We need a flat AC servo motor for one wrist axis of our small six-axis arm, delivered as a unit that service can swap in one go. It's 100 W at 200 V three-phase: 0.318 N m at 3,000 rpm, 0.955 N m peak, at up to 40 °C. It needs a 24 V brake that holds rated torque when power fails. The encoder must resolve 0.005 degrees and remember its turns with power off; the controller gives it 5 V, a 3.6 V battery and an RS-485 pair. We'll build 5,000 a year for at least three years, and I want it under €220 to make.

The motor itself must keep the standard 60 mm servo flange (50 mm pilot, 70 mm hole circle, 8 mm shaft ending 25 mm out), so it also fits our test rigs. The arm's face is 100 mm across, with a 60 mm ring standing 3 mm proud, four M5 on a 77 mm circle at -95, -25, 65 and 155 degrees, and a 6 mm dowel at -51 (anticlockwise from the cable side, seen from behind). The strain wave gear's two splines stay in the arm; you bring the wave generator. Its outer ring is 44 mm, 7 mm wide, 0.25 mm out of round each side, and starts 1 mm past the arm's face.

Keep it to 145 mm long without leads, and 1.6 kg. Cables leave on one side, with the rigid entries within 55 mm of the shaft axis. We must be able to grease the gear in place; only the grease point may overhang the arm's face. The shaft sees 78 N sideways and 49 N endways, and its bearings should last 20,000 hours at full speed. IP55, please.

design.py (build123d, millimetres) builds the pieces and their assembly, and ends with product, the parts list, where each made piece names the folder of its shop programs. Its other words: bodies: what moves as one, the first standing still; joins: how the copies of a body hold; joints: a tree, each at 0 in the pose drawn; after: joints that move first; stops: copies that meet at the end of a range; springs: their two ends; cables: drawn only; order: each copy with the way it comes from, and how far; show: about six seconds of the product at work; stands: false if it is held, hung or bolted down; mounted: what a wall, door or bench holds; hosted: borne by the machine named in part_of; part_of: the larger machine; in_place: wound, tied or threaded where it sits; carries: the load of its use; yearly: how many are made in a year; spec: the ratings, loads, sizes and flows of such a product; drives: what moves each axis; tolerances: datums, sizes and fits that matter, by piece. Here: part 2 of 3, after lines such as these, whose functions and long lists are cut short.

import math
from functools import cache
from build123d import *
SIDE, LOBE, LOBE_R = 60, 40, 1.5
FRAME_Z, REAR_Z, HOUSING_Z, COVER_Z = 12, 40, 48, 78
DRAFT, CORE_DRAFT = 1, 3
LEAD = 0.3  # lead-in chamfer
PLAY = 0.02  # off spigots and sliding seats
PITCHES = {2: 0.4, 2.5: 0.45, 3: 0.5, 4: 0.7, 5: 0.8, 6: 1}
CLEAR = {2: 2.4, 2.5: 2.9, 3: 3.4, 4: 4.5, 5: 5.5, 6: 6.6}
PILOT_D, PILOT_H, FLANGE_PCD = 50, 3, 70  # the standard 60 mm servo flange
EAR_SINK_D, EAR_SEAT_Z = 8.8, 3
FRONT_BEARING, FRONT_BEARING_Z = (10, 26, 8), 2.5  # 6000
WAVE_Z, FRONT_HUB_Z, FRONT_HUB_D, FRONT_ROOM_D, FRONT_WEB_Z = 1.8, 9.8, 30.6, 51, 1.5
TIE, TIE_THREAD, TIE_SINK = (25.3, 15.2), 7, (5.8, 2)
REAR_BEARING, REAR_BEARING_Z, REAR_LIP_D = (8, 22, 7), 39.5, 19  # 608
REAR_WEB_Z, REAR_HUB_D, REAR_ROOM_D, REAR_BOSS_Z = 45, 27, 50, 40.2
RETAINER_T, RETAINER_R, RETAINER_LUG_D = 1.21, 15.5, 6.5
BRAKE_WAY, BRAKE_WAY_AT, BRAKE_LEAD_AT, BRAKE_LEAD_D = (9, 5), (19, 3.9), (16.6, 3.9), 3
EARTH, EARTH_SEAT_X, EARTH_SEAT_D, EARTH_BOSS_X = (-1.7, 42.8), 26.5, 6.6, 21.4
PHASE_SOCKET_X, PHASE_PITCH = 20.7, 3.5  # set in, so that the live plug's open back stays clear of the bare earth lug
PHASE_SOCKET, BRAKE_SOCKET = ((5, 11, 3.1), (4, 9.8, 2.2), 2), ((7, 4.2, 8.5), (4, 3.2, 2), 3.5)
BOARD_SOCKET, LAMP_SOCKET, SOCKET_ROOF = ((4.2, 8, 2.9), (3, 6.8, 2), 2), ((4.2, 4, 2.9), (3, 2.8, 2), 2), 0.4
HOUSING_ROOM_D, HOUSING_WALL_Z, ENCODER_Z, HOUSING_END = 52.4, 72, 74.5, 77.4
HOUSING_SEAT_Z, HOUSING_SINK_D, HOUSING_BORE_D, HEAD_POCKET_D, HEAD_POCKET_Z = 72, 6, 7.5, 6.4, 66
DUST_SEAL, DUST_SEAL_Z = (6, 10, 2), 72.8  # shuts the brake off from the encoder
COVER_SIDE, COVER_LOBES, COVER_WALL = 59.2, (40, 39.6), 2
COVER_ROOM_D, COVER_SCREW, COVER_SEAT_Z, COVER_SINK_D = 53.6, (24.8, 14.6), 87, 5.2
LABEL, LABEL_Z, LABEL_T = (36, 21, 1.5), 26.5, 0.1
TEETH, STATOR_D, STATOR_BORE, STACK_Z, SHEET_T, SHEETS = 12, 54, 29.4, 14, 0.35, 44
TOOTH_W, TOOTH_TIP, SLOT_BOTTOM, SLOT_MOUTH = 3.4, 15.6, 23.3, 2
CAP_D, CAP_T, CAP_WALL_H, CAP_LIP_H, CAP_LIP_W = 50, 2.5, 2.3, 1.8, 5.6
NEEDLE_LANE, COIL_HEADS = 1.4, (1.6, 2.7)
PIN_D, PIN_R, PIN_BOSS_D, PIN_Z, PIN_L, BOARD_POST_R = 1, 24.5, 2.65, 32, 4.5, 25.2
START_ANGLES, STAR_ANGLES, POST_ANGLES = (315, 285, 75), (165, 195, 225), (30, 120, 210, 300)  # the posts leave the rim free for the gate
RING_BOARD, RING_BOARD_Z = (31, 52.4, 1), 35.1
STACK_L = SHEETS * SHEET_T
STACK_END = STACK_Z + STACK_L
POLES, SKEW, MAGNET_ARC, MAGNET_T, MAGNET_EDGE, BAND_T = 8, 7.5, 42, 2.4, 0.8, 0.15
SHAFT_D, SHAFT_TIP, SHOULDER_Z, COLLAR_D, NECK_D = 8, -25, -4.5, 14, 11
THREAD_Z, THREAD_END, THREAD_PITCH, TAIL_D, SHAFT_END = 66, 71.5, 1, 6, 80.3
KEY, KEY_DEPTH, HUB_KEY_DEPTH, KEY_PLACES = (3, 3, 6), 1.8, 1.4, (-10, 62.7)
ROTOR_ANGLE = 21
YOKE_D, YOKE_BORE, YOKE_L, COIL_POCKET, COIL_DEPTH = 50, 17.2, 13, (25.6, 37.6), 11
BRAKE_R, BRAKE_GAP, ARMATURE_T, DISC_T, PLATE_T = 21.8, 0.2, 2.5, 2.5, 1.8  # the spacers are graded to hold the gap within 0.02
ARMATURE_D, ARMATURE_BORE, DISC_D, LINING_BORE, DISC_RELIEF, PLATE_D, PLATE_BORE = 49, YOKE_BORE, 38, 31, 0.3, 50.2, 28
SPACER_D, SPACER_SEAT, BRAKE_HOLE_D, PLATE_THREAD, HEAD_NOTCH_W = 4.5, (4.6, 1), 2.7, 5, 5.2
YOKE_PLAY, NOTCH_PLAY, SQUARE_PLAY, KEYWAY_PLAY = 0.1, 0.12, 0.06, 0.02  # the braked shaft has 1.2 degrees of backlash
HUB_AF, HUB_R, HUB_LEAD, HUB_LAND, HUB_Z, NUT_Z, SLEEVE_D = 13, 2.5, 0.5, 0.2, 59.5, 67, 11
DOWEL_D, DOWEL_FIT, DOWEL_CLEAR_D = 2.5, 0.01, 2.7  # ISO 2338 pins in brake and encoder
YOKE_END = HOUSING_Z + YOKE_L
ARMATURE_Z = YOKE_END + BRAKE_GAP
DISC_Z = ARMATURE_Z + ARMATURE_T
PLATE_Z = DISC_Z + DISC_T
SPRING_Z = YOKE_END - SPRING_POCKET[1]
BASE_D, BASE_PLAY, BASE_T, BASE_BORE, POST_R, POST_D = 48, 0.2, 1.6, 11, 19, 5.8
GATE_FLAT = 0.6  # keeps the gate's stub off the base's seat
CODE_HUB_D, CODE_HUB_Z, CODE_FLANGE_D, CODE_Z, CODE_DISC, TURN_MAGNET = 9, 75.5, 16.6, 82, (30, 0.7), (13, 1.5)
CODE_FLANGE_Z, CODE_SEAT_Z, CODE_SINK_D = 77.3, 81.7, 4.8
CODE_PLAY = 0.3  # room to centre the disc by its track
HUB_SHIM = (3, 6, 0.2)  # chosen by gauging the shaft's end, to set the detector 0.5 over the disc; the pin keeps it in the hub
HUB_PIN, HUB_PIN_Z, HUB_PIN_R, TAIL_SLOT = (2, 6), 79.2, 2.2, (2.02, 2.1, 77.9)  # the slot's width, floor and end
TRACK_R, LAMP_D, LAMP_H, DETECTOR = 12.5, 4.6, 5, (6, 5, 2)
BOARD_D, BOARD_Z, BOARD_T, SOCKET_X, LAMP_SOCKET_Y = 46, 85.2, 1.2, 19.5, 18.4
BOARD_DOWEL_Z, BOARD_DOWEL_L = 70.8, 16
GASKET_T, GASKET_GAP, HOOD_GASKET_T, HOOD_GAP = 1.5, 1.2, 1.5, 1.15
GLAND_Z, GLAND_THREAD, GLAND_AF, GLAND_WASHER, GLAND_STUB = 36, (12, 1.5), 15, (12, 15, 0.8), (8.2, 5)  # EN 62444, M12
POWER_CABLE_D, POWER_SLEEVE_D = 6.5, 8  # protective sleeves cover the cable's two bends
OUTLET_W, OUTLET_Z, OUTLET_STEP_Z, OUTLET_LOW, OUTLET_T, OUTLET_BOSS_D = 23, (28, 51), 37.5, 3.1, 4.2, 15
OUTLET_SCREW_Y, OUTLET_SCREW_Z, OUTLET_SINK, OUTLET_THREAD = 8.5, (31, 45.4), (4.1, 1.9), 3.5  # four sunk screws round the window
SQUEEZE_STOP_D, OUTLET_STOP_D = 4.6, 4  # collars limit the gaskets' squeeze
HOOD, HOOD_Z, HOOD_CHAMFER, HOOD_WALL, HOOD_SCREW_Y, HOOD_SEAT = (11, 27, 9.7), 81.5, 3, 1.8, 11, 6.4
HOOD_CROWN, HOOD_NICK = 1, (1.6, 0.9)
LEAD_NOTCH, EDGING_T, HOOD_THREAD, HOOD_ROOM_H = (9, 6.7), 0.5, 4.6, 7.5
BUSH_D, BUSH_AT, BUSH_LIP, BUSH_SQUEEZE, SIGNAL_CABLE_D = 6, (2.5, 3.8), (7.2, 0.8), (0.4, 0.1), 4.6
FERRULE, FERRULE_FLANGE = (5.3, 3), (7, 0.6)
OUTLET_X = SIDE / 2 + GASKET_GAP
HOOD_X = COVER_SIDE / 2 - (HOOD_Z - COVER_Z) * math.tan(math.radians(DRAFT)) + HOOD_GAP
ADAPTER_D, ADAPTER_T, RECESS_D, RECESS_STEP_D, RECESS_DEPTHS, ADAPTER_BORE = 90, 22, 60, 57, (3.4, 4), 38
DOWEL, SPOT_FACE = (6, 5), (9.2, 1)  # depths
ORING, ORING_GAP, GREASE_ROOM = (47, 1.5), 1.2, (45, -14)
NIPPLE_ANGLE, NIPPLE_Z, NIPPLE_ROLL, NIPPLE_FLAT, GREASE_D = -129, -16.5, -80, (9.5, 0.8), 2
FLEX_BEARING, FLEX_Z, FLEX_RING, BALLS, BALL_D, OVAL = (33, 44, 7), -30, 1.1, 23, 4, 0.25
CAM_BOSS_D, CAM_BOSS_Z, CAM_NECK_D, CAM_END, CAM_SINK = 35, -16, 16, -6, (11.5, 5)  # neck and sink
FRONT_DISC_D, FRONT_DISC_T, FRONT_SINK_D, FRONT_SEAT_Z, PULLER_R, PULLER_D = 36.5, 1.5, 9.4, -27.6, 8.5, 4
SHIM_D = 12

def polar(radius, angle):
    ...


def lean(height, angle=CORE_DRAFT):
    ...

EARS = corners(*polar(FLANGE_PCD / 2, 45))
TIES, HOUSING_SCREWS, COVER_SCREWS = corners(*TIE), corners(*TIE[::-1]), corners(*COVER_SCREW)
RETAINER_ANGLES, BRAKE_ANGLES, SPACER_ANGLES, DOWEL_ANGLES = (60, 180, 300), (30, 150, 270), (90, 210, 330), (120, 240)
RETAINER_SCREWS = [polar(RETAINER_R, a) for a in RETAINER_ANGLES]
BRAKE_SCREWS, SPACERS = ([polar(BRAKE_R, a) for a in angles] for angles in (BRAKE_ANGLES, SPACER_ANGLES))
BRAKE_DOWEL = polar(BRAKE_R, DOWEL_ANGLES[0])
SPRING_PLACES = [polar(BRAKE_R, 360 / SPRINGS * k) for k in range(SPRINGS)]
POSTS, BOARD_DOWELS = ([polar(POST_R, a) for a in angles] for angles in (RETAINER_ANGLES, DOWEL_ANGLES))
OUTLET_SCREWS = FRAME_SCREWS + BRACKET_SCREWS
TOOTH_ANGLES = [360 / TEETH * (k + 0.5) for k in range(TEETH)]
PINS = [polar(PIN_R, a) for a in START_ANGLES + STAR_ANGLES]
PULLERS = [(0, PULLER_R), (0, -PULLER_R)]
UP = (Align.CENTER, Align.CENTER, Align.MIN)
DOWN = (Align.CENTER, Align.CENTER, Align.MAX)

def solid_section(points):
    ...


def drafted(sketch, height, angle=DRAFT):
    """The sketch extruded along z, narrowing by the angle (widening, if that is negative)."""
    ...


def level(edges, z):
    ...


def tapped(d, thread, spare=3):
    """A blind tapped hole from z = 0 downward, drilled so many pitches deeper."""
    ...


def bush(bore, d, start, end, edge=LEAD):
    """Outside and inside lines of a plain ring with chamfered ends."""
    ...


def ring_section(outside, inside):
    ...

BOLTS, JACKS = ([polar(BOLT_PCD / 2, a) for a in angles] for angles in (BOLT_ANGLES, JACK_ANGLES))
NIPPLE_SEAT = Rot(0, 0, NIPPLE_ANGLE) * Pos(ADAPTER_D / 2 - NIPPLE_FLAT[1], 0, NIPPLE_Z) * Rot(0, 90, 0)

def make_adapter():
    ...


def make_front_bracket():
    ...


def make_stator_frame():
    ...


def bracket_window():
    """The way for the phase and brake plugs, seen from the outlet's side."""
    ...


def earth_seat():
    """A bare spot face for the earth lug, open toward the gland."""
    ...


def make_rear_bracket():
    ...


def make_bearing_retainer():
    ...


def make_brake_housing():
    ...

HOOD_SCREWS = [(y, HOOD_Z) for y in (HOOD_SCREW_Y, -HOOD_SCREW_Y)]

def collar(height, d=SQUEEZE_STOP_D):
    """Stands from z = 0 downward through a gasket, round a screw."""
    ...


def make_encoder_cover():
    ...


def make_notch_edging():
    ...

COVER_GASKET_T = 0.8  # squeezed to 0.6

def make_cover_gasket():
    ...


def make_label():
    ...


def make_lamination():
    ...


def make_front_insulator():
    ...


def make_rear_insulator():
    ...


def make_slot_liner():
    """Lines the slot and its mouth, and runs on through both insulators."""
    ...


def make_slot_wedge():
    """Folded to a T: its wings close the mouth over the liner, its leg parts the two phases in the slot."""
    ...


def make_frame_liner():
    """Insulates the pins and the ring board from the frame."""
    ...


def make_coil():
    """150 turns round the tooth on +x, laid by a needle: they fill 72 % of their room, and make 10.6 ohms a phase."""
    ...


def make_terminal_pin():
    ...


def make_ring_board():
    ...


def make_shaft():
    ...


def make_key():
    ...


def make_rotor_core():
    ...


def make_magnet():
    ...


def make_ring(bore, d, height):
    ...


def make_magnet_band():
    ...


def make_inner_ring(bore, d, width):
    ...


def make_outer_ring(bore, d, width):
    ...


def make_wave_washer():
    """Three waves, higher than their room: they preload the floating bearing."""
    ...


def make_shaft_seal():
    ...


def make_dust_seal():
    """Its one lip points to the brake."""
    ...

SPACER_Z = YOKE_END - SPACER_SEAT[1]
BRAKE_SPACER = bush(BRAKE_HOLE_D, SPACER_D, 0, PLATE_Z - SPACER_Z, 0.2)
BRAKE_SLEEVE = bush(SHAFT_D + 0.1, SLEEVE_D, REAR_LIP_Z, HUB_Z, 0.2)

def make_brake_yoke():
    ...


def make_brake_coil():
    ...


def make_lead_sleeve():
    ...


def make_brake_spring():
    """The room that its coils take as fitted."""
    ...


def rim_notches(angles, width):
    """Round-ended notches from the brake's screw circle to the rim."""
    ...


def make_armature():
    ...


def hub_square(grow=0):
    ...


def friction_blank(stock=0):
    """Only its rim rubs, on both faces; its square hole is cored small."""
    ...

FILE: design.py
def make_friction_disc():
    with BuildPart() as disc:
        add(friction_blank())
        chamfer(level(disc.edges(), DISC_RELIEF).filter_by(lambda e: e.length < HUB_AF), LEAD)
    return disc.part


def make_brake_plate():
    with BuildPart() as plate:
        with BuildSketch():
            Circle(PLATE_D / 2)
            Circle(PLATE_BORE / 2, mode=Mode.SUBTRACT)
            with Locations(*SPACERS):
                Circle(BRAKE_HOLE_D / 2, mode=Mode.SUBTRACT)
            add(rim_notches(BRAKE_ANGLES, HEAD_NOTCH_W), mode=Mode.SUBTRACT)  # the unit's three screws go in through these
        extrude(amount=PLATE_T)
    return plate.part


def make_brake_spacer():
    with BuildPart() as spacer:
        revolve(ring_section(*BRAKE_SPACER), Axis.Z)
    return spacer.part


def make_brake_sleeve():
    with BuildPart() as sleeve:
        revolve(ring_section(*BRAKE_SLEEVE), Axis.Z)
    return sleeve.part


def keyed_bore(d=SHAFT_D, play=0):
    with BuildSketch() as bore:
        Circle(d / 2)
        Rectangle(SHAFT_D / 2 + HUB_KEY_DEPTH, KEY[0] + play, align=(Align.MIN, Align.CENTER))
    return bore.sketch


def hub_blank():
    """A lead-in for the disc at its rear end, which ends in a land for the punch."""
    shoulder = NUT_Z - HUB_Z - HUB_LEAD
    with BuildPart() as blank:
        extrude(hub_square(), shoulder)
        extrude(Pos(0, 0, shoulder) * hub_square(-HUB_LAND), HUB_LEAD, taper=45)
    return blank.part


def make_brake_hub():
    with BuildPart() as hub:
        add(hub_blank())
        extrude(keyed_bore(play=KEYWAY_PLAY), NUT_Z - HUB_Z, mode=Mode.SUBTRACT)
        Cone(SHAFT_D / 2 + HUB_LEAD, SHAFT_D / 2, HUB_LEAD, align=UP, mode=Mode.SUBTRACT)
    return hub.part


# Encoder
CODE_HUB_END = CODE_Z + CODE_DISC[1] + TURN_MAGNET[1]
CODE_SEAT_D, CODE_FLOOR_Z = CODE_HUB_D - CODE_PLAY, SHAFT_END + HUB_SHIM[2]
CODE_HUB_FRONT = [(CODE_HUB_D - 2 * LEAD, CODE_HUB_Z), (CODE_HUB_D, CODE_HUB_Z + LEAD), (CODE_HUB_D, CODE_FLANGE_Z), (CODE_FLANGE_D, CODE_FLANGE_Z)]
CODE_HUB_REAR = [(CODE_FLANGE_D, CODE_Z), (CODE_SEAT_D, CODE_Z), (CODE_SEAT_D, CODE_HUB_END - LEAD), (CODE_SEAT_D - 2 * LEAD, CODE_HUB_END)]
CODE_HUB_BORE = [(TAIL_D + 2 * LEAD, CODE_HUB_Z), (TAIL_D, CODE_HUB_Z + LEAD), (TAIL_D, CODE_FLOOR_Z), (CLEAR[2.5], CODE_FLOOR_Z)]
CODE_HUB_SINK = [(CLEAR[2.5], CODE_SEAT_Z), (CODE_SINK_D, CODE_SEAT_Z), (CODE_SINK_D, CODE_HUB_END)]
LAMP_Z, BOARD_TOP = ENCODER_Z + BASE_T, BOARD_Z + BOARD_T
BOARD_HOLE_D, BOARD_DOWEL_HOLE_D = 2.7, DOWEL_D + 0.05
BASE_FLAT_X = (BASE_D - BASE_PLAY) / 2 - GATE_FLAT


def make_encoder_hub():
    with BuildPart() as hub:
        revolve(ring_section(CODE_HUB_FRONT + CODE_HUB_REAR, CODE_HUB_BORE + CODE_HUB_SINK), Axis.Z)
        with BuildSketch(Plane.YZ):  # for the pin that clocks it to the rotor's poles
            with Locations((0, HUB_PIN_Z)):
                Circle((HUB_PIN[0] - DOWEL_FIT) / 2)
        extrude(amount=CODE_FLANGE_D, mode=Mode.SUBTRACT)
    return hub.part


def make_encoder_base():
    height = BOARD_Z - ENCODER_Z
    with BuildPart() as base:
        Cylinder((BASE_D - BASE_PLAY) / 2, BASE_T, align=UP)
        split(bisect_by=Plane.YZ.offset(BASE_FLAT_X), keep=Keep.BOTTOM)
        Hole(BASE_BORE / 2)
        with Locations(*BOARD_DOWELS):
            Hole(DOWEL_CLEAR_D / 2)
        with Locations(*POSTS):
            Cone(POST_D / 2 + lean(height, DRAFT), POST_D / 2, height, align=UP)
            Cone(CLEAR[2.5] / 2 + lean(height, 0.6), CLEAR[2.5] / 2, height, align=UP, mode=Mode.SUBTRACT)
        with Locations((0, TRACK_R, BASE_T)):  # the lamp's seat, slit for its leads
            Cylinder(LAMP_D / 2 + 1.2, 3, align=UP)
            Cylinder(LAMP_D / 2 + 0.05, 3, align=UP, mode=Mode.SUBTRACT)
            Box(2.4, LAMP_D, 3, align=(Align.CENTER, Align.MIN, Align.MIN), mode=Mode.SUBTRACT)
    return base.part


def make_lamp():
    with BuildPart() as lamp:
        Cylinder(LAMP_D / 2, LAMP_H, align=UP)
        fillet(lamp.edges().sort_by(Axis.Z)[-1], 1.5)
    return lamp.part


def make_detector():
    with BuildPart() as detector:
        Box(*DETECTOR, align=DOWN)
    return detector.part


def make_encoder_board():
    with BuildPart() as board:
        with BuildSketch():
            Circle(BOARD_D / 2)
            with Locations(*POSTS):
                Circle(BOARD_HOLE_D / 2, mode=Mode.SUBTRACT)
            with Locations(*BOARD_DOWELS):
                Circle(BOARD_DOWEL_HOLE_D / 2, mode=Mode.SUBTRACT)
        extrude(amount=BOARD_T)
    return board.part


def keyed_nose(body, mouth, grip=0):
    """What enters a socket; it fits one way only."""
    with BuildPart() as nose:
        with Locations((body[0] / 2, 0, body[2] - SOCKET_ROOF)):
            Box(mouth[0], mouth[1] + grip, mouth[2], align=(Align.MAX, Align.CENTER, Align.MAX))
        chamfer(nose.edges().filter_by(Axis.X).group_by(Axis.Z)[-1], 0.5)
    return nose.part


def make_socket(body, mouth, _):
    """It stands on z = 0, with its mouth toward +x."""
    with BuildPart() as socket:
        Box(*body, align=UP)
        fillet(socket.edges().filter_by(Axis.Z), 0.3)
        add(keyed_nose(body, mouth), mode=Mode.SUBTRACT)
    return socket.part


def make_plug(body, mouth, length):
    with BuildPart() as plug:
        add(keyed_nose(body, mouth, 0.06))  # it locks by friction
        with Locations((body[0] / 2, 0, body[2])):
            Box(length, mouth[1] + 0.2, mouth[2] + 2 * SOCKET_ROOF, align=(Align.MIN, Align.CENTER, Align.MAX))
    return plug.part


# Outlets: drawn on the body's side, with x across the body, y along the shaft and z outward
OUTLET_L, OUTLET_MID = OUTLET_Z[1] - OUTLET_Z[0], sum(OUTLET_Z) / 2


def outlet_outline():
    with BuildSketch() as outline:
        with Locations((0, OUTLET_MID)):
            RectangleRounded(OUTLET_W, OUTLET_L, 0.8)
    return outline.sketch


def make_outlet_plate():
    with BuildPart() as plate:
        add(drafted(outlet_outline(), OUTLET_T))
        with BuildSketch(Plane.XY.offset(OUTLET_LOW)):  # lower at the rear corners, for the screws
            with Locations((0, OUTLET_STEP_Z)):
                Rectangle(2 * OUTLET_W, OUTLET_L, align=(Align.CENTER, Align.MIN))
            with Locations((0, GLAND_Z)):
                Circle(OUTLET_BOSS_D / 2, mode=Mode.SUBTRACT)
            with Locations((0, OUTLET_Z[1] - 1.5)):
                Rectangle(8, OUTLET_L / 2, align=(Align.CENTER, Align.MAX), mode=Mode.SUBTRACT)
        extrude(amount=OUTLET_T, mode=Mode.SUBTRACT)
        with Locations((0, GLAND_Z)):
            Hole(GLAND_THREAD[0] / 2)
        with Locations(*OUTLET_SCREWS):
            add(collar(GASKET_GAP, OUTLET_STOP_D))
            Hole(CLEAR[2] / 2)
        with Locations(*[(*p, OUTLET_SINK[1]) for p in OUTLET_SCREWS]):
            Cone(OUTLET_SINK[0] / 2, OUTLET_SINK[0] / 2 + lean(OUTLET_T, DRAFT), OUTLET_T, align=UP, mode=Mode.SUBTRACT)
    return plate.part


def make_outlet_gasket():
    """One band round the window, inside of the four screws."""
    room = OUTLET_STOP_D / 2 + 0.2
    with BuildPart() as gasket:
        with BuildSketch():
            add(outlet_outline())
            with Locations(*[(y + math.copysign(6 - room, y), z + math.copysign(6 - room, z - GLAND_Z)) for y, z in OUTLET_SCREWS]):
                RectangleRounded(12, 12, room, mode=Mode.SUBTRACT)
            with Locations((0, GLAND_Z)):
                Circle(GLAND_THREAD[0] / 2, mode=Mode.SUBTRACT)
            add(bracket_window(), mode=Mode.SUBTRACT)
            add(earth_seat(), mode=Mode.SUBTRACT)
        extrude(amount=GASKET_T)
    return gasket.part


def make_gland():
    d, (stub_bore, stub) = GLAND_THREAD[0], GLAND_STUB
    with BuildPart() as gland:
        revolve(solid_section([(d, -stub), (d, 0), (GLAND_AF - 0.4, 0), (GLAND_AF - 0.4, 1), (13.4, 1), (13.4, 11.3)]), Axis.Z)
        fillet(gland.edges().sort_by(Axis.Z)[-1], 2)
        add(Pos(0, 0, 0.8) * Rot(0, 0, 20) * hexagon(GLAND_AF, 5.5))
        Hole(POWER_CABLE_D / 2)
        Cylinder(stub_bore / 2, stub, align=DOWN, mode=Mode.SUBTRACT)
    return gland.part


def hood_outline():
    with BuildSketch() as outline:
        Rectangle(HOOD[1], HOOD[0])
        chamfer(outline.vertices(), HOOD_CHAMFER)
        fillet(outline.vertices(), 1)
    return outline.sketch


def hood_room():
    with BuildPart() as room:
        with BuildSketch(mode=Mode.PRIVATE) as mouth:
            RectangleRounded(2 * HOOD_SCREW_Y - 7.4, HOOD[0] - 2 * HOOD_WALL, 1)
        add(drafted(mouth.sketch, HOOD_ROOM_H))
    return room.part


def make_encoder_hood():
    with BuildPart() as hood:
        add(drafted(hood_outline(), HOOD[2]))
        with BuildSketch(Plane.XZ):  # its outer face is crowned
            with BuildLine():
                crown = ThreePointArc((-HOOD[1] / 2, HOOD[2] - HOOD_CROWN), (0, HOOD[2] - 0.01), (HOOD[1] / 2, HOOD[2] - HOOD_CROWN))
                Polyline(crown @ 1, (HOOD[1] / 2, HOOD[2] + 1), (-HOOD[1] / 2, HOOD[2] + 1), crown @ 0)
            make_face()
        extrude(amount=HOOD[0], both=True, mode=Mode.SUBTRACT)
        fillet(hood.faces().sort_by(Axis.Z)[-1].edges(), 0.6)
        with Locations((0, -HOOD[0] / 2, HOOD[2] - HOOD_NICK[1])):  # a nick in the middle of its front edge
            Cone(HOOD_NICK[0] / 2, HOOD_NICK[0] / 2 + lean(HOOD_NICK[1]), HOOD_NICK[1], align=UP, mode=Mode.SUBTRACT)
        add(hood_room(), mode=Mode.SUBTRACT)
        with BuildSketch(Plane.XY.offset(HOOD_SEAT), mode=Mode.PRIVATE) as notches:  # the screw heads lie in open notches
            with GridLocations(2 * HOOD_SCREW_Y + 4, 0, 2, 1):
                SlotCenterToCenter(4, 5.4)
        add(drafted(notches.sketch, HOOD[2] - HOOD_SEAT, -DRAFT), mode=Mode.SUBTRACT)
        with GridLocations(2 * HOOD_SCREW_Y, 0, 2, 1):
            add(collar(HOOD_GAP))
            with Locations((0, 0, HOOD_SEAT)):
                Cone(CLEAR[2] / 2 + lean(HOOD_SEAT, DRAFT), CLEAR[2] / 2, HOOD_SEAT + HOOD_GAP, align=DOWN, mode=Mode.SUBTRACT)
        with BuildSketch(Plane.XZ):  # the cable leaves to the rear
            with Locations(BUSH_AT):
                Circle(BUSH_D / 2)
        extrude(amount=-HOOD[0], mode=Mode.SUBTRACT)
    return hood.part


def make_hood_gasket():
    with BuildPart() as gasket:
        with BuildSketch():
            add(hood_outline())
            RectangleRounded(LEAD_NOTCH[0] + 2, HOOD[0] - 2 * HOOD_WALL, 1, mode=Mode.SUBTRACT)
            with GridLocations(2 * HOOD_SCREW_Y + 4, 0, 2, 1):
                SlotCenterToCenter(4, SQUEEZE_STOP_D + 0.2, mode=Mode.SUBTRACT)
        extrude(amount=HOOD_GASKET_T)
    return gasket.part


def make_cable_bush():
    """Drawn free: cable and hood squeeze its wall by 26 %."""
    (lip_d, lip), waist, bore = BUSH_LIP, BUSH_D + BUSH_SQUEEZE[0], SIGNAL_CABLE_D - BUSH_SQUEEZE[1]
    with BuildPart() as sleeve:
        revolve(ring_section([(BUSH_D - 0.2, -HOOD_WALL - lip), (lip_d, -HOOD_WALL), (waist, -HOOD_WALL), (waist, 0), (lip_d, 0), (BUSH_D, 4)],
                             [(bore, -HOOD_WALL - lip), (bore, 4)]), Axis.Z)
    return sleeve.part


def make_cable_ferrule():
    """Crimped on jacket and screen; its square flange passes pull and twist to the hood."""
    with BuildPart() as ferrule:
        Box(FERRULE_FLANGE[0], *FERRULE_FLANGE, align=DOWN)
        Cylinder(FERRULE[0] / 2, FERRULE[1], align=DOWN)
        Hole(SIGNAL_CABLE_D / 2)
    return ferrule.part


def make_lead_plug(length, width, height, columns):
    """A latched six-way housing; its lead enters at x = 0."""
    with BuildPart() as plug:
        Box(length, width, height, align=(Align.MIN, Align.CENTER, Align.MIN))
        chamfer(plug.edges().filter_by(Axis.X).group_by(Axis.Z)[-1], 1.2)  # it fits one way only
        with Locations((length - 2, 0, height)):
            Box(length / 2, 3.5, 1.8, align=(Align.MAX, Align.CENTER, Align.MIN))
        with BuildSketch(Plane.YZ.offset(length)):
            with Locations((0, height / 2)):
                with GridLocations(width / (columns + 0.4), height / 2.4, columns, 6 // columns):
                    Circle(1.2)
        extrude(amount=-length / 2, mode=Mode.SUBTRACT)
    return plug.part


# Wave generator
FLEX_END = FLEX_Z + FLEX_BEARING[2]
CAM_OUT = [(CAM_BOSS_D, CAM_BOSS_Z - LEAD), (CAM_BOSS_D - 2 * LEAD, CAM_BOSS_Z), (CAM_NECK_D, CAM_BOSS_Z), (CAM_NECK_D, CAM_END - LEAD), (CAM_NECK_D - 2 * LEAD, CAM_END)]
CAM_IN = [(CAM_SINK[0] + 2 * LEAD, FLEX_Z), (CAM_SINK[0], FLEX_Z + LEAD), (CAM_SINK[0], FLEX_Z + CAM_SINK[1]), (SHAFT_D, FLEX_Z + CAM_SINK[1]),
          (SHAFT_D, CAM_END - LEAD), (SHAFT_D + 2 * LEAD, CAM_END)]
FRONT_Z, CUP_D, CUP_END = FLEX_Z - FRONT_DISC_T, CAM_SINK[0] - 2 * PLAY, SHAFT_TIP - 0.4
FRONT_DISC_OUT = [(FRONT_DISC_D - 0.8, FRONT_Z), (FRONT_DISC_D, FRONT_Z + 0.4), (FRONT_DISC_D, FLEX_Z), (CUP_D, FLEX_Z), (CUP_D, CUP_END - LEAD), (CUP_D - 2 * LEAD, CUP_END)]
FRONT_DISC_IN = [(FRONT_SINK_D + 2 * LEAD, FRONT_Z), (FRONT_SINK_D, FRONT_Z + LEAD), (FRONT_SINK_D, FRONT_SEAT_Z), (CLEAR[4], FRONT_SEAT_Z), (CLEAR[4], CUP_END)]
CAM_SHIM = bush(SHAFT_D + 0.1, SHIM_D, CAM_END, SHOULDER_Z, 0.1)
PULLER_THREAD = 6


def oval(d, z=0):
    """A circle of diameter d as the cam bends it."""
    with BuildSketch(Plane.XY.offset(z)) as ellipse:
        Ellipse(d / 2 + OVAL, d / 2 - OVAL)
    return ellipse.sketch


def make_cam():
    with BuildPart() as cam:
        revolve(solid_section([(CAM_BOSS_D, FLEX_END), *CAM_OUT]), Axis.Z)
        extrude(oval(FLEX_BEARING[0], FLEX_Z), FLEX_BEARING[2])
        chamfer(cam.edges().sort_by(Axis.Z)[0], LEAD)
        revolve(solid_section(CAM_IN), Axis.Z, mode=Mode.SUBTRACT)
        extrude(Pos(0, 0, FLEX_Z) * keyed_bore(), CAM_END - FLEX_Z, mode=Mode.SUBTRACT)
        with Locations(*[Pos(*p, FLEX_Z) * Rot(180, 0, 0) for p in PULLERS]):
            add(tapped(3, PULLER_THREAD), mode=Mode.SUBTRACT)
    return cam.part


def make_front_disc():
    with BuildPart() as disc:
        revolve(ring_section(FRONT_DISC_OUT, FRONT_DISC_IN), Axis.Z)
        with Locations(*PULLERS):
            Hole(PULLER_D / 2)
    return disc.part


def make_cam_shim():
    with BuildPart() as shim:
        revolve(ring_section(*CAM_SHIM), Axis.Z)
    return shim.part


BALL_PCD = (FLEX_BEARING[0] + FLEX_BEARING[1]) / 2
BALL_PLACES = [(*polar(BALL_PCD / 2, 360 / BALLS * (k + 0.25)), FLEX_BEARING[2] / 2) for k in range(BALLS)]
CAGE_RATIO = (1 - BALL_D / BALL_PCD) / 2  # turns of the cage to one of the cam, while the outer ring stands


def flexible_ring(bore, d):
    """Bent oval by the cam; the balls' track is drawn round."""
    with BuildPart() as ring:
        extrude(oval(d), FLEX_BEARING[2])
        extrude(oval(bore), FLEX_BEARING[2], mode=Mode.SUBTRACT)
        with Locations((0, 0, FLEX_BEARING[2] / 2)):
            Torus(BALL_PCD / 2, BALL_D / 2 + PLAY, mode=Mode.SUBTRACT)
    return ring.part


def make_flexible_bearing():
    """Its inner ring, which turns with the cam."""
    return flexible_ring(FLEX_BEARING[0] - PLAY, FLEX_BEARING[0] + 2 * FLEX_RING)


def make_flexible_outer_ring():
    """It stays with the gear's flexspline."""
    with BuildPart() as ring:
        add(flexible_ring(FLEX_BEARING[1] - 2 * FLEX_RING, FLEX_BEARING[1]))
        chamfer(ring.edges().filter_by(GeomType.ELLIPSE).sort_by(SortBy.LENGTH)[-2:], LEAD)
    return ring.part


def make_ball():
    with BuildPart() as ball:
        Sphere(BALL_D / 2)
    return ball.part


def make_ball_cage():
    """A snap cage: its fingers reach past the balls' middles."""
    room = FLEX_RING + OVAL + 0.1
    with BuildPart() as cage:
        with Locations((0, 0, 0.2)):
            add(make_ring(FLEX_BEARING[0] + 2 * room, FLEX_BEARING[1] - 2 * room, FLEX_BEARING[2] / 2 + 0.6))
        with Locations(*BALL_PLACES):
            Sphere(BALL_D / 2 + PLAY, mode=Mode.SUBTRACT)
    return cage.part


# Standard parts
SOCKET_HEADS = {2: (3.8, 1.5), 2.5: (4.5, 2), 3: (5.5, 2.5), 5: (8.5, 4)}  # ISO 4762: head, key
BUTTON_HEADS = {2.5: (4.7, 1.4, 1.5), 4: (7.6, 2.2, 2.5)}  # ISO 7380: head, height, key
PAN_HEADS = {2: (4, 1.6), 2.5: (5, 2.1), 3: (5.6, 2.4)}  # ISO 7045: head, height


def shank(d, length):
    return [(0.76 * d, -length), (d, 0.12 * d - length), (d, 0)]


def hexagon(across, height):
    with BuildPart() as nut:
        with BuildSketch():
            RegularPolygon(across / 2, 6, major_radius=False)
        extrude(amount=height)
        revolve(solid_section([(0.98 * across, 0), (1.18 * across, 0.06 * across), (1.18 * across, height - 0.06 * across), (0.98 * across, height)]), Axis.Z, mode=Mode.INTERSECT)
    return nut.part


@cache
def make_socket_screw(d, length):
    head, key = SOCKET_HEADS[d]
    with BuildPart() as screw:
        revolve(solid_section([*shank(d, length), (head, 0), (head, 0.9 * d), (0.9 * head, d)]), Axis.Z)
        with BuildSketch(Plane.XY.offset(d)):
            RegularPolygon(key / 2, 6, major_radius=False)
        extrude(amount=-0.55 * d, mode=Mode.SUBTRACT)
    return screw.part


@cache
def make_pan_screw(d, length):
    head, height = PAN_HEADS[d]
    with BuildPart() as screw:
        revolve(solid_section([*shank(d, length), (head, 0), (head, height)]), Axis.Z)
        fillet(screw.edges().sort_by(Axis.Z)[-1], 0.55 * height)
        with BuildSketch(Plane.XY.offset(height)):
            Rectangle(d, d / 4)
            Rectangle(d / 4, d)
        extrude(amount=-0.6 * height, mode=Mode.SUBTRACT)
    return screw.part


@cache
def make_button_screw(d, length):
    head, height, key = BUTTON_HEADS[d]
    with BuildPart() as screw:
        revolve(solid_section([*shank(d, length), (head, 0), (head, 0.15 * height), (0.91 * head, 0.4 * height), (0.7 * head, 0.75 * height), (0.4 * head, height)]), Axis.Z)
        with BuildSketch(Plane.XY.offset(height)):
            RegularPolygon(key / 2, 6, major_radius=False)
        extrude(amount=-0.6 * height, mode=Mode.SUBTRACT)
    return screw.part


def make_shaft_nut():
    with BuildPart() as nut:
        add(hexagon(13, 4))
        Hole(SHAFT_D / 2)
    return nut.part


@cache
def make_dowel(d, length):
    with BuildPart() as dowel:
        Cylinder(d / 2, length, align=UP)
        chamfer(dowel.edges().filter_by(GeomType.CIRCLE), d / 10)
    return dowel.part


LUG_T, LUG_L, LUG_H, LOCK_WASHER, HOOD_WASHER = 0.6, 4.1, 4, (3.2, 6, 0.4), (2.2, 5, 0.5)


def make_earth_lug():
    """Its barrel stands up at a right angle."""
    with BuildPart() as lug:
        with BuildSketch():
            Circle(2.75)
            Rectangle(2.2, LUG_L, align=(Align.CENTER, Align.MAX))
            Circle(1.6, mode=Mode.SUBTRACT)
        extrude(amount=LUG_T)
        with Locations((0, -LUG_L, 0)):
            Cylinder(1.1, LUG_H, align=UP)
        with Locations((0, -LUG_L, LUG_T)):
            Cylinder(0.5, LUG_H, align=UP, mode=Mode.SUBTRACT)
    return lug.part


def make_o_ring():
    with BuildPart() as ring:
        Torus((ORING[0] + ORING[1]) / 2, ORING[1] / 2)
    return ring.part


def make_grease_nipple():
    """DIN 71412 B, M6 x 1, its head at 45 degrees; its ball valve is left out."""
    knee = Pos(0, 0, 3.6) * Rot(0, 45, 0)
    with BuildPart() as nipple:
        revolve(solid_section([*shank(6, 5.2), (7.8, 0), (7.8, 0.5)]), Axis.Z)
        add(Pos(0, 0, 0.5) * hexagon(8, 3.8))
        with Locations(knee):
            Sphere(3.5)
            Cone(3.45, 2.3, 4.2, align=UP)
        with Locations(knee * Pos(0, 0, 6.2)):
            Sphere(3.25, arc_size3=360, arc_size1=-90, arc_size2=60, align=None)
        with Locations((0, 0, 3.6)):
            Cylinder(1.2, 10, align=DOWN, mode=Mode.SUBTRACT)
        with Locations(knee * Pos(0, 0, -0.5)):
            Cylinder(0.9, 10, align=UP, mode=Mode.SUBTRACT)
    return nipple.part


MOTOR = Location((0, 0, ADAPTER_D / 2), (-90, 0, 0))
ROTOR = MOTOR * Rot(0, 0, ROTOR_ANGLE)
TO_FRONT = Rot(180, 0, 0)
SCREW_SEAT_Z = REAR_BEARING_Z - RETAINER_T
LUG_X, GLAND_X = EARTH_SEAT_X + LOCK_WASHER[2], OUTLET_X + OUTLET_T + GLAND_WASHER[2]
RING_TOP = RING_BOARD_Z + RING_BOARD[2]
BUSH_X, BUSH_SEAT_Z = HOOD_X + BUSH_AT[1], HOOD_Z + HOOD[0] / 2 - lean(BUSH_AT[1], DRAFT)
BUSH_Z = BUSH_SEAT_Z - HOOD_WALL - BUSH_LIP[1]
POWER_PLUG, POWER_PLUG_AT = (24, 14, 10, 3), Location((7, 139, 0), (0, 0, 235))
SIGNAL_PLUG, SIGNAL_PLUG_AT = (30, 18, 10, 3), Location((-20, 103, 0), (0, 0, 205))


def at(z, x=0, y=0):
    return MOTOR * Pos(x, y, z)


def on_side(x, y=0, z=0):
    return MOTOR * Plane((x, y, z), x_dir=(0, 1, 0), z_dir=(1, 0, 0)).location


if __name__ == "__main__":
    lamination, liner, coil, pin, magnet, key = make_lamination(), make_slot_liner(), make_coil(), make_terminal_pin(), make_magnet(), make_key()
    wedge, spring, spacer, ball = make_slot_wedge(), make_brake_spring(), make_brake_spacer(), make_ball()
    assembly = Compound(children=[
        MOTOR * make_stator_frame(),  # Stator frame-1
        MOTOR * make_front_bracket(),  # Front bracket-1
        MOTOR * make_rear_bracket(),  # Rear bracket-1
        MOTOR * make_brake_housing(),  # Brake housing-1
        MOTOR * make_encoder_cover(),  # Encoder cover-1
        MOTOR * make_adapter(),  # Adapter-1
        at(LABEL_Z, y=-SIDE / 2) * Rot(90, 0, 0) * make_label(),  # Label-1
        *[at(STACK_Z + k * SHEET_T) * lamination for k in range(SHEETS)],  # Lamination
        at(STACK_Z) * TO_FRONT * make_front_insulator(),  # Front insulator-1
        at(STACK_END) * make_rear_insulator(),  # Rear insulator-1
        *[at(STACK_Z + STACK_L / 2) * Rot(0, 0, a - TOOTH_ANGLES[0]) * liner for a in TOOTH_ANGLES],  # Slot liner
        *[at(STACK_Z + STACK_L / 2) * Rot(0, 0, a) * coil for a in TOOTH_ANGLES],  # Coil
        *[at(STACK_Z + STACK_L / 2) * Rot(0, 0, a - TOOTH_ANGLES[0]) * wedge for a in TOOTH_ANGLES],  # Slot wedge
        *[at(PIN_Z, *p) * pin for p in PINS],  # Terminal pin
        at(RING_BOARD_Z) * make_ring_board(),  # Ring board-1
        at(RING_TOP, PHASE_SOCKET_X) * make_socket(*PHASE_SOCKET),  # Phase socket-1
        at(RING_TOP, PHASE_SOCKET_X) * make_plug(*PHASE_SOCKET),  # Phase plug-1
        at(STACK_END) * make_frame_liner(),  # Frame liner-1
        ROTOR * make_shaft(),  # Shaft-1
        ROTOR * make_rotor_core(),  # Rotor core-1
        *[ROTOR * Pos(0, 0, STACK_Z + row * STACK_L / 2) * Rot(0, 0, 360 / POLES * k + row * SKEW) * magnet for row in (0, 1) for k in range(POLES)],  # Magnet
        at(STACK_Z) * make_magnet_band(),  # Magnet band-1
        at(FRONT_BEARING_Z) * make_inner_ring(*FRONT_BEARING),  # Front bearing inner ring-1
        at(FRONT_BEARING_Z) * make_outer_ring(*FRONT_BEARING),  # Front bearing outer ring-1
        at(REAR_BEARING_Z) * make_inner_ring(*REAR_BEARING),  # Rear bearing inner ring-1

        at(REAR_BEARING_Z) * make_outer_ring(*REAR_BEARING),  # Rear bearing outer ring-1
        at(WAVE_Z) * make_wave_washer(),  # Wave washer-1
        at(-PILOT_H) * make_shaft_seal(),  # Shaft seal-1
        at(SCREW_SEAT_Z) * make_bearing_retainer(),  # Bearing retainer-1
        *[at(SCREW_SEAT_Z, *p) * TO_FRONT * make_button_screw(2.5, 8) for p in RETAINER_SCREWS],  # Retainer screw
        on_side(EARTH_SEAT_X, *EARTH) * make_ring(*LOCK_WASHER),  # Earth washer-1
        on_side(LUG_X, *EARTH) * make_earth_lug(),  # Earth lug-1
        on_side(LUG_X + LUG_T, *EARTH) * make_pan_screw(3, 6),  # Earth screw-1
        *[at(HOUSING_Z - TIE_SINK[1], *p) * make_socket_screw(3, 40) for p in TIES],  # Tie screw
        MOTOR * make_brake_yoke(),  # Brake yoke-1
        at(YOKE_END - COIL_DEPTH) * make_brake_coil(),  # Brake coil-1
        at(HOUSING_Z, *BRAKE_LEAD_AT) * make_lead_sleeve(),  # Lead sleeve-1
        at(HOUSING_Z, *BRAKE_WAY_AT) * TO_FRONT * make_socket(*BRAKE_SOCKET),  # Brake socket-1
        at(HOUSING_Z, *BRAKE_WAY_AT) * TO_FRONT * make_plug(*BRAKE_SOCKET),  # Brake plug-1
        at(REAR_WEB_Z, *BRAKE_DOWEL) * make_dowel(DOWEL_D, 6),  # Brake dowel-1
        *[at(SPRING_Z, *p) * spring for p in SPRING_PLACES],  # Brake spring
        at(ARMATURE_Z) * make_armature(),  # Armature-1
        ROTOR * Pos(0, 0, DISC_Z) * make_friction_disc(),  # Friction disc-1
        at(PLATE_Z) * make_brake_plate(),  # Brake plate-1
        *[at(SPACER_Z, *p) * spacer for p in SPACERS],  # Brake spacer
        *[at(PLATE_Z + PLATE_T, *p) * make_socket_screw(2.5, 12) for p in SPACERS],  # Plate screw
        *[at(YOKE_END, *p) * make_socket_screw(2.5, 20) for p in BRAKE_SCREWS],  # Brake screw
        ROTOR * make_brake_sleeve(),  # Brake sleeve-1
        ROTOR * Pos(0, 0, HUB_Z) * make_brake_hub(),  # Brake hub-1
        *[ROTOR * Pos(SHAFT_D / 2 - KEY_DEPTH, 0, z) * key for z in KEY_PLACES],  # Key
        at(NUT_Z) * make_shaft_nut(),  # Shaft nut-1
        *[at(HOUSING_SEAT_Z, *p) * make_socket_screw(3, 30) for p in HOUSING_SCREWS],  # Housing screw
        at(DUST_SEAL_Z) * make_dust_seal(),  # Dust seal-1
        *[at(BOARD_DOWEL_Z, *p) * make_dowel(DOWEL_D, BOARD_DOWEL_L) for p in BOARD_DOWELS],  # Board dowel
        at(ENCODER_Z) * make_encoder_base(),  # Encoder base-1
        at(LAMP_Z, y=TRACK_R) * make_lamp(),  # Lamp-1
        ROTOR * make_encoder_hub(),  # Encoder hub-1
        ROTOR * Pos(HUB_PIN_R, 0, HUB_PIN_Z) * Rot(0, 90, 0) * make_dowel(*HUB_PIN),  # Hub pin-1
        at(SHAFT_END) * make_ring(HUB_SHIM[0], HUB_SHIM[1] - 0.1, HUB_SHIM[2]),  # Hub shim-1
        at(CODE_Z) * make_ring(CODE_HUB_D, *CODE_DISC),  # Code disc-1
        at(CODE_Z + CODE_DISC[1]) * make_ring(CODE_HUB_D, *TURN_MAGNET),  # Turn magnet-1
        at(CODE_SEAT_Z) * make_socket_screw(2.5, 6),  # Hub screw-1
        at(BOARD_Z) * make_encoder_board(),  # Encoder board-1
        at(BOARD_Z, y=TRACK_R) * make_detector(),  # Detector-1
        at(BOARD_Z, SOCKET_X) * TO_FRONT * make_socket(*BOARD_SOCKET),  # Board socket-1
        at(BOARD_Z, SOCKET_X) * TO_FRONT * make_plug(*BOARD_SOCKET),  # Board plug-1
        at(BOARD_TOP, y=LAMP_SOCKET_Y) * Rot(0, 0, 90) * make_socket(*LAMP_SOCKET),  # Lamp socket-1
        at(BOARD_TOP, y=LAMP_SOCKET_Y) * Rot(0, 0, 90) * make_plug(*LAMP_SOCKET),  # Lamp plug-1
        *[at(BOARD_TOP, *p) * make_pan_screw(2.5, 16) for p in POSTS],  # Board screw
        at((HOUSING_END + COVER_Z - COVER_GASKET_T) / 2) * make_cover_gasket(),  # Cover gasket-1
        *[at(COVER_SEAT_Z, *p) * make_socket_screw(2.5, 16) for p in COVER_SCREWS],  # Cover screw
        MOTOR * make_notch_edging(),  # Notch edging-1
        on_side(OUTLET_X - (GASKET_T + GASKET_GAP) / 2) * make_outlet_gasket(),  # Outlet gasket-1
        on_side(OUTLET_X) * make_outlet_plate(),  # Outlet plate-1
        *[on_side(OUTLET_X + OUTLET_SINK[1], *p) * make_socket_screw(2, 6) for p in OUTLET_SCREWS],  # Outlet screw
        on_side(OUTLET_X + OUTLET_T, z=GLAND_Z) * make_ring(*GLAND_WASHER),  # Gland washer-1
        on_side(GLAND_X, z=GLAND_Z) * make_gland(),  # Gland-1
        on_side(HOOD_X - (HOOD_GASKET_T + HOOD_GAP) / 2, z=HOOD_Z) * make_hood_gasket(),  # Hood gasket-1
        on_side(HOOD_X, z=HOOD_Z) * make_encoder_hood(),  # Encoder hood-1
        *[on_side(HOOD_X + HOOD_SEAT, *p) * make_ring(*HOOD_WASHER) for p in HOOD_SCREWS],  # Hood washer
        *[on_side(HOOD_X + HOOD_SEAT + HOOD_WASHER[2], *p) * make_pan_screw(2, 12) for p in HOOD_SCREWS],  # Hood screw
        at(BUSH_SEAT_Z, BUSH_X, BUSH_AT[0]) * make_cable_bush(),  # Cable bush-1
        at(BUSH_Z, BUSH_X, BUSH_AT[0]) * make_cable_ferrule(),  # Cable ferrule-1
        at(-PILOT_H - ORING_GAP / 2) * make_o_ring(),  # O-ring-1
        *[at(EAR_SEAT_Z, *p) * make_socket_screw(5, 12) for p in EARS],  # Motor screw
        at(-SPOT_FACE[1], *BOLTS[2]) * make_socket_screw(5, 30),  # Mounting bolt-1
        MOTOR * NIPPLE_SEAT * Rot(0, 0, NIPPLE_ROLL) * make_grease_nipple(),  # Grease nipple-1
        ROTOR * make_cam_shim(),  # Cam shim-1
        ROTOR * make_cam(),  # Cam-1
        ROTOR * Pos(0, 0, FLEX_Z) * make_flexible_bearing(),  # Flexible bearing-1
        ROTOR * Pos(0, 0, FLEX_Z) * make_flexible_outer_ring(),  # Flexible outer ring-1
        ROTOR * Pos(0, 0, FLEX_Z) * make_ball_cage(),  # Ball cage-1
        *[ROTOR * Pos(0, 0, FLEX_Z) * Pos(p) * ball for p in BALL_PLACES],  # Ball
        ROTOR * make_front_disc(),  # Front disc-1
        at(FRONT_SEAT_Z) * TO_FRONT * make_button_screw(4, 8),  # Cam screw-1
        POWER_PLUG_AT * make_lead_plug(*POWER_PLUG),  # Power plug-1
        SIGNAL_PLUG_AT * make_lead_plug(*SIGNAL_PLUG),  # Encoder plug-1
    ])


def world(x, y, z):
    return [x, z, ADAPTER_D / 2 - y]


def copies(name, count):
    return [f"{name}-{k + 1}" for k in range(count)]


def cable(d, finish, points, start=None, end=None):
    """A cable through points about the shaft; it passes each one as a circle through its neighbours would."""
    points = [Vector(*p) for p in points]
    legs = [b - a for a, b in zip(points, points[1:])]
    ways = [Vector(*start) if start else legs[0], *[a.normalized() * b.length + b.normalized() * a.length for a, b in zip(legs, legs[1:])], Vector(*end) if end else legs[-1]]
    return {"d": d, "finish": finish, "through": [["frame", world(*p), [w.X, w.Z, -w.Y]] for p, w in zip(points, [w.normalized() for w in ways])]}


def lead_end(place, plug):
    """Where a lead enters its plug, and its direction there."""
    at_plug, way = (place * Pos(0, 0, plug[2] / 2)).position, place.x_axis.direction
    return (at_plug.X, ADAPTER_D / 2 - at_plug.Z, at_plug.Y), (way.X, -way.Z, way.Y)


def rear(*names, **more):
    return {"put": list(names), "from": REARWARD, "travel": 130, **more}


def front(*names, **more):
    return {"put": list(names), "from": FORWARD, "travel": 130, **more}


def side(*names):
    return {"put": list(names), "from": [1, 0, 0], "travel": 30}


def plug_end(body, mouth, length):
    """Where the cores enter a plug: how far out from its socket's middle, and how high over its foot."""
    return body[0] / 2 + length, body[2] - SOCKET_ROOF - mouth[2] / 2


def turn(angle, seconds):
    return {"move": {"shaft": angle, "cage": round((CAGE_RATIO - 1) * angle), "outer ring": -angle}, "seconds": seconds}


def made(folder, material, finish, **more):
    return {"folder": folder, "material": material, "finish": finish, **more}


def bought(name, material, finish, grams, **more):
    return {"bought": name, "material": material, "finish": finish, "grams": grams, **more}


REARWARD, FORWARD = [0, 1, 0], [0, -1, 0]
BLACK, BLACK_PLASTIC = "#242426 paint", "#1c1c1e plastic"
FLEXIBLE_BEARING = "flexible ball bearing 33 x 44 x 7 for strain wave gears, polyamide cage"
WEDGES, CAGE = copies("Slot wedge", TEETH), ["Ball cage-1", *copies("Ball", BALLS)]
LAMINATIONS, MAGNETS, COILS, LINERS = copies("Lamination", SHEETS), copies("Magnet", 2 * POLES), copies("Coil", TEETH), copies("Slot liner", TEETH)
TERMINALS, SECTIONS = copies("Terminal pin", len(PINS)), ["Front bracket-1", "Stator frame-1", "Rear bracket-1", "Brake housing-1"]
FRONT_RINGS, REAR_RINGS = ([f"{end} bearing inner ring-1", f"{end} bearing outer ring-1"] for end in ("Front", "Rear"))
KEY_WAY = [polar(1, ROTOR_ANGLE)[0], 0, -polar(1, ROTOR_ANGLE)[1]]
NIPPLE_WAY = [polar(1, NIPPLE_ANGLE)[0], 0, -polar(1, NIPPLE_ANGLE)[1]]
POWER_END, SIGNAL_END = lead_end(POWER_PLUG_AT, POWER_PLUG), lead_end(SIGNAL_PLUG_AT, SIGNAL_PLUG)
HEAD_Z = STACK_END + CAP_T + COIL_HEADS[1]
PHASE_END, BRAKE_END, BOARD_END, LAMP_END = (plug_end(*socket) for socket in (PHASE_SOCKET, BRAKE_SOCKET, BOARD_SOCKET, LAMP_SOCKET))
UNLINKED = (START_ANGLES[2], *STAR_ANGLES[1:])  # no wire runs on from these coils to the one a quarter turn further
CORE_COLOURS = ["red plastic", "black plastic", "orange plastic", "white plastic", "blue plastic", "grey plastic"]

# Supplies, all from the robot's controller, which holds the fuses and the overload trip, and whose stop circuit cuts the first two:
#   200 V three-phase from its inverter, 0.89 A rated, 2.8 A peak: power plug, power cable, cores U, V, W, phase plug and socket, ring board, pins, four coils a phase, star on the ring board
#   24 V, 0.29 A from its brake output, which has the surge suppressor: power plug, power cable, two cores, brake plug and socket, brake coil
#   earth: power plug, power cable, green core, lug on a bare seat of the rear bracket
#   5 V, 0.15 A, a 3.6 V battery and the RS-485 pair at 4 Mbit/s: encoder plug, encoder cable, six cores, board plug, encoder board; this feeds the lamp with 20 mA through the lamp plug
POWER_LEAD = cable(POWER_CABLE_D, "black rubber", [(GLAND_X, 0, GLAND_Z), (GLAND_X + 13.5, 0, GLAND_Z), (57, 2.5, 36.5), (66.5, 9, 40.5), (69, 22.5, 55), (65, 29.5, 66.5), (53, 35.5, 83), (39.5, 34, 100.5),
                                                   (26.5, 18.5, 116), (21.5, 8.5, 131), (19.5, 14, 147.5), (18, 23.5, 153), (14.5, 34, 150), POWER_END[0]], (1, 0, 0), POWER_END[1])
CABLES = [
    POWER_LEAD,
    *[{**POWER_LEAD, "d": POWER_SLEEVE_D, "through": POWER_LEAD["through"][bend]} for bend in (slice(1, 5), slice(8, None))],
    *[cable(1, colour, [(GLAND_X, 1.2 * k, GLAND_Z - 0.6), (OUTLET_X, 2.8 * k, GLAND_Z + 0.2), (PHASE_SOCKET_X + PHASE_END[0], PHASE_PITCH * k, RING_TOP + PHASE_END[1])], (-1, 0, 0), (-1, 0, 0))
      for k, colour in zip((-1, 0, 1), CORE_COLOURS[::2])],
    *[cable(1, "yellow plastic", [(GLAND_X, 0.6 + 0.55 * k, GLAND_Z + 0.6), (OUTLET_X, 2 + 0.7 * k, GLAND_Z + 2.4 - 0.4 * k), (BRAKE_WAY_AT[0] + BRAKE_END[0], BRAKE_WAY_AT[1] + 0.8 * k, HOUSING_Z - BRAKE_END[1])],
            (-1, 0, 0), (-1, 0, 0.3)) for k in (-1, 1)],
    *[cable(0.5, "copper", [(BRAKE_LEAD_AT[0], BRAKE_LEAD_AT[1] + y, z) for z in (HOUSING_Z, YOKE_END - COIL_DEPTH)]) for y in (-0.55, 0.55)],  # the brake coil's ends
    cable(1, "green plastic", [(GLAND_X, -1.1, GLAND_Z + 0.6), (LUG_X + LUG_H, EARTH[0], EARTH[1] - LUG_L)], (-1, 0, 0), (-1, 0, 0)),
    # the winding wire runs on from each coil to the next of its phase, and ends on the pins
    *[cable(0.3, "copper", [(*polar(18 + 1.1 * k, a + 22.5 * k), STACK_Z - CAP_T - COIL_HEADS[0] - 0.5 - 0.17 * k - 0.3 * (0 < k < 4)) for k in range(5)]) for a in TOOTH_ANGLES if a not in UNLINKED],
    *[cable(0.3, "copper", [(*polar(SLOT_BOTTOM - 1, a), HEAD_Z), (*polar(PIN_R - PIN_D / 2, a), HEAD_Z + 0.2)]) for a in START_ANGLES + STAR_ANGLES],
    cable(SIGNAL_CABLE_D, "black rubber", [*[(BUSH_X, BUSH_AT[0], z) for z in (BUSH_Z - FERRULE[1], 90, 91)], (33, 6, 100.5), (25, 14, 108.5), (11, 25, 108), (0, 32.5, 106.5), (-9, 37.5, 106.5), SIGNAL_END[0]],
          (0, 0, 1), SIGNAL_END[1]),
    # the cores lie in a slack loop between ferrule and plug
    *[cable(0.7, colour, [(BUSH_X + 0.4 * (-1) ** k, BUSH_AT[0] + 0.6 * y, BUSH_Z - FERRULE[1]), (BUSH_X - 2.5, 0.9 * y + 1.5, COVER_Z + 0.9), (COVER_SIDE / 2 - 0.5, y + 0.3, COVER_Z + 1.8),
                          (COVER_ROOM_D / 2 - 0.5, y, BOARD_Z - 2.8), (SOCKET_X + BOARD_END[0], y, BOARD_Z - BOARD_END[1])], (0, 0, -1), (-1, 0, 0))
      for k, (colour, y) in enumerate(zip(CORE_COLOURS, (-2.5, -1.5, -0.5, 0.5, 1.5, 2.5)))],
    *[cable(0.6, colour, [(x, TRACK_R + LAMP_D / 2, LAMP_Z + 1), (x, TRACK_R + 6, LAMP_Z + 1.5), (x, BOARD_D / 2 + 1, LAMP_Z + 6.5), (x, BOARD_D / 2 + 1.8, BOARD_TOP - 0.5),
                          (x, LAMP_SOCKET_Y + LAMP_END[0], BOARD_TOP + LAMP_END[1])], (0, 1, 0), (0, -1, 0)) for x, colour in zip((0.5, -0.5), CORE_COLOURS)],
]

product = {
    "name": "Flat 100 W AC servo motor with brake, wrist adapter and wave generator",
    "yearly": 5000,
    "pieces": {
        "Adapter": made("adapter", "aluminium 6061-T6", "#0a4a8c paint", inside="aluminium"),  # only the rim is painted; faces and bores stay bare
        "Front bracket": made("front_bracket", "aluminium A380", BLACK),
        "Stator frame": made("stator_frame", "aluminium 6063-T6", "#2e2e30 paint"),
        "Rear bracket": made("rear_bracket", "aluminium A380", BLACK),
        "Brake housing": made("brake_housing", "aluminium A380", BLACK),
        "Encoder cover": made("encoder_cover", "aluminium A380", "#1c1c1e paint"),
        "Label": made("label", "PET", "white plastic"),
        "Lamination": made("lamination", "electrical steel M270-35A", "steel"),
        "Front insulator": made("front_insulator", "PBT-GF30 V0", "black plastic"),
        "Rear insulator": made("rear_insulator", "PBT-GF30 V0", "black plastic"),
        "Ring board": made("ring_board", "FR4", "green plastic"),
        "Shaft": made("shaft", "alloy steel 42CrMo4", "steel"),
        "Rotor core": made("rotor_core", "steel C45", "steel"),
        "Bearing retainer": made("bearing_retainer", "galvanised steel DX51D", "zinc steel"),
        "Brake yoke": made("brake_yoke", "free-cutting steel 11SMnPb30", "zinc steel"),
        "Brake spring": made("brake_spring", "spring steel", "steel"),
        "Armature": made("armature", "steel DC01", "steel"),
        "Friction disc": made("friction_disc", "bakelite", "#5a4632 plastic"),  # resin-bonded brake lining with aramid fibre and mineral fillers, friction 0.35 or more on steel
        "Brake plate": made("brake_plate", "steel DC01", "steel"),
        "Brake spacer": made("brake_spacer", "free-cutting steel 11SMnPb30", "steel"),
        "Brake sleeve": made("brake_sleeve", "stainless steel 303", "stainless steel"),
        "Brake hub": made("brake_hub", "sintered steel", "steel"),
        "Encoder base": made("encoder_base", "PBT-GF30", "black plastic"),
        "Encoder hub": made("encoder_hub", "aluminium 6061-T6", "aluminium"),
        "Encoder board": made("encoder_board", "FR4", "green plastic"),
        "Cover gasket": made("cover_gasket", "rubber NBR", "black rubber"),
        "Outlet gasket": made("outlet_gasket", "rubber NBR", "black rubber"),
        "Hood gasket": made("hood_gasket", "rubber NBR", "black rubber"),
        "Outlet plate": made("outlet_plate", "PBT-GF30 V0", BLACK_PLASTIC),
        "Encoder hood": made("encoder_hood", "PBT-GF30 V0", BLACK_PLASTIC),
        "Cam": made("cam", "steel C45", "steel"),
        "Front disc": made("front_disc", "free-cutting steel 11SMnPb30", "steel"),
        "Cam shim": made("cam_shim", "steel C45", "steel"),
        "Coil": bought("enamelled copper wire 0.265 mm, 150 turns, wound on its tooth", "copper", "copper", 4.2),  # only the wire is bought
        "Slot liner": bought("aramid paper slot liner 0.2 mm", "card", "#e8dcb0 plastic", 0.11),
        "Slot wedge": bought("folded aramid paper slot wedge 0.25 mm", "card", "#e8dcb0 plastic", 0.1),
        "Frame liner": bought("aramid paper strip 0.2 x 9.1", "card", "#e8dcb0 plastic", 0.3),
        "Terminal pin": bought("tinned brass terminal pin 1 x 4.5", "brass C260", "tin", 0.03),
        "Magnet": bought("NdFeB N38SH arc magnet, R11.8, 42 degrees, 2.4 x 7.7", "NdFeB", "nickel", 1),
        "Magnet band": bought("glass fibre banding tape 0.15 mm, resin impregnated", "glass fibre", "#c8b878 plastic", 0.3),
        "Front bearing inner ring": {"bought": "BEARING 6000"},
        "Front bearing outer ring": {"bought": "BEARING 6000"},
        "Rear bearing inner ring": {"bought": "BEARING 608"},
        "Rear bearing outer ring": {"bought": "BEARING 608"},
        "Wave washer": bought("wave spring washer 21 x 25.6 x 0.25, free height 2, 30 N", "spring steel", "blackened steel", 0.3, flexible=True),
        "Shaft seal": bought("double-lip shaft seal 10 x 18 x 4, FKM", "rubber FKM", "#5a3222 rubber", 1.5),
        "Dust seal": bought("springless shaft seal 6 x 10 x 2, FKM", "rubber FKM", "#5a3222 rubber", 0.2),
        "O-ring": {"bought": "ORING 47x1.5"},
        "Key": bought("parallel key DIN 6885 A 3 x 3 x 6", "steel C45", "steel", 0.4),
        "Brake coil": bought("self-bonded copper brake coil 24 V 7 W, 1230 turns of 0.18 mm", "copper", "copper", 28),  # wound to order
        "Lead sleeve": bought("silicone sleeving 2.3 x 0.3", "silicone", "white rubber", 0.02),
        "Lamp": bought("infrared LED 850 nm 20 mA with collimating lens and leads", "glass", "clear", 0.3),
        "Code disc": bought("chrome-on-glass code disc 30 x 9 x 0.7, 17 bits", "glass", "clear", 1.1),
        "Turn magnet": bought("ring magnet 13 x 9 x 1.5, two poles across", "NdFeB", "nickel", 0.7),
        "Detector": bought("photodiode array with grating, 3.3 V", "glass", "black plastic", 0.15),
        "Board socket": bought("JST SM06B-SRSS-TB socket, 6 pins, 1 A", "PA6", "white plastic", 0.15),
        "Board plug": bought("JST SHR-06V-S plug, 6 pins, 1 A", "PA6", "white plastic", 0.1),
        "Lamp socket": bought("JST SM02B-SRSS-TB socket, 2 pins, 1 A", "PA6", "white plastic", 0.07),
        "Lamp plug": bought("JST SHR-02V-S plug, 2 pins, 1 A", "PA6", "white plastic", 0.04),
        "Phase socket": bought("keyed surface-mount socket, 3 pins at 3.5 mm, 300 V 3 A", "PA6", "white plastic", 0.25),
        "Phase plug": bought("keyed crimp plug, 3 pins at 3.5 mm, 300 V 3 A", "PA6", "white plastic", 0.25),
        "Brake socket": bought("keyed raised angled socket with coil terminals, 2 pins, 1 A", "PA6", "white plastic", 0.35),
        "Brake plug": bought("keyed crimp plug, 2 pins, 1 A", "PA6", "white plastic", 0.1),
        "Earth lug": bought("ring terminal M3, 90 degrees, 0.5 mm2", "brass C260", "tin", 0.2),
        "Earth washer": bought("serrated lock washer DIN 6798 A 3.2", "spring steel", "zinc steel", 0.06),
        "Gland": bought("cable gland M12 x 1.5 for cables of 3.5 to 7 mm, with seal and claws", "PA6", BLACK_PLASTIC, 2.5,
                        threads=[{"male": True, "d": GLAND_THREAD[0], "pitch": GLAND_THREAD[1], "from": [0, 0, 0], "to": [0, 0, -GLAND_STUB[1]]}]),
        "Gland washer": bought("polyethylene sealing washer M12", "HDPE", BLACK_PLASTIC, 0.05),
        "Cable bush": bought("sealing grommet for 4.6 mm cable in a 6 mm hole", "rubber NBR", "black rubber", 0.2),
        "Cable ferrule": bought("flanged crimp ferrule, cable clamp for 4.6 mm cable", "brass C260", "tin", 0.25),
        "Hub shim": bought("shim ring DIN 988 3 x 6 x 0.2", "spring steel", "steel", 0.03),
        "Notch edging": bought("rubber edging strip, L section 3.9 x 1, cut to length", "rubber NBR", "black rubber", 0.05),
        "Grease nipple": bought("grease nipple DIN 71412 B, M6 x 1, 45 degrees", "steel", "zinc steel", 4.5,
                                threads=[{"male": True, "d": 6, "pitch": PITCHES[6], "from": [0, 0, 0], "to": [0, 0, -5.2]}]),
        "Flexible bearing": bought(FLEXIBLE_BEARING, "bearing steel 100Cr6", "steel", 6),
        "Flexible outer ring": bought(FLEXIBLE_BEARING, "bearing steel 100Cr6", "steel", 7.4),
        "Ball": bought(FLEXIBLE_BEARING, "bearing steel 100Cr6", "steel", 0.26),
        "Ball cage": bought(FLEXIBLE_BEARING, "PA6", "#d4d8da plastic", 1),
        "Power plug": bought("keyed power plug, 6 pins, 600 V 9 A", "PA6", "white plastic", 5),
        "Encoder plug": bought("keyed shielded encoder plug, 6 pins", "PA6", "black plastic", 8),
        "Shaft nut": {"bought": "ISO4035 M8x1"},  # the fine-pitch thin nut, ISO 8675
        "Tie screw": {"bought": "ISO4762 M3x40"},
        "Housing screw": {"bought": "ISO4762 M3x30"},
        "Brake screw": {"bought": "ISO4762 M2.5x20"},
        "Plate screw": {"bought": "ISO4762 M2.5x12"},
        "Cover screw": {"bought": "ISO4762 M2.5x16"},
        "Hub screw": {"bought": "ISO4762 M2.5x6"},
        "Motor screw": {"bought": "ISO4762 M5x12"},
        "Mounting bolt": {"bought": "ISO4762 M5x30", "hosted": True, "finish": "steel"},
        "Cam screw": {"bought": "ISO7380 M4x8"},
        "Retainer screw": {"bought": "ISO7380 M2.5x8"},
        "Outlet screw": {"bought": "ISO4762 M2x6", "finish": "blackened steel"},
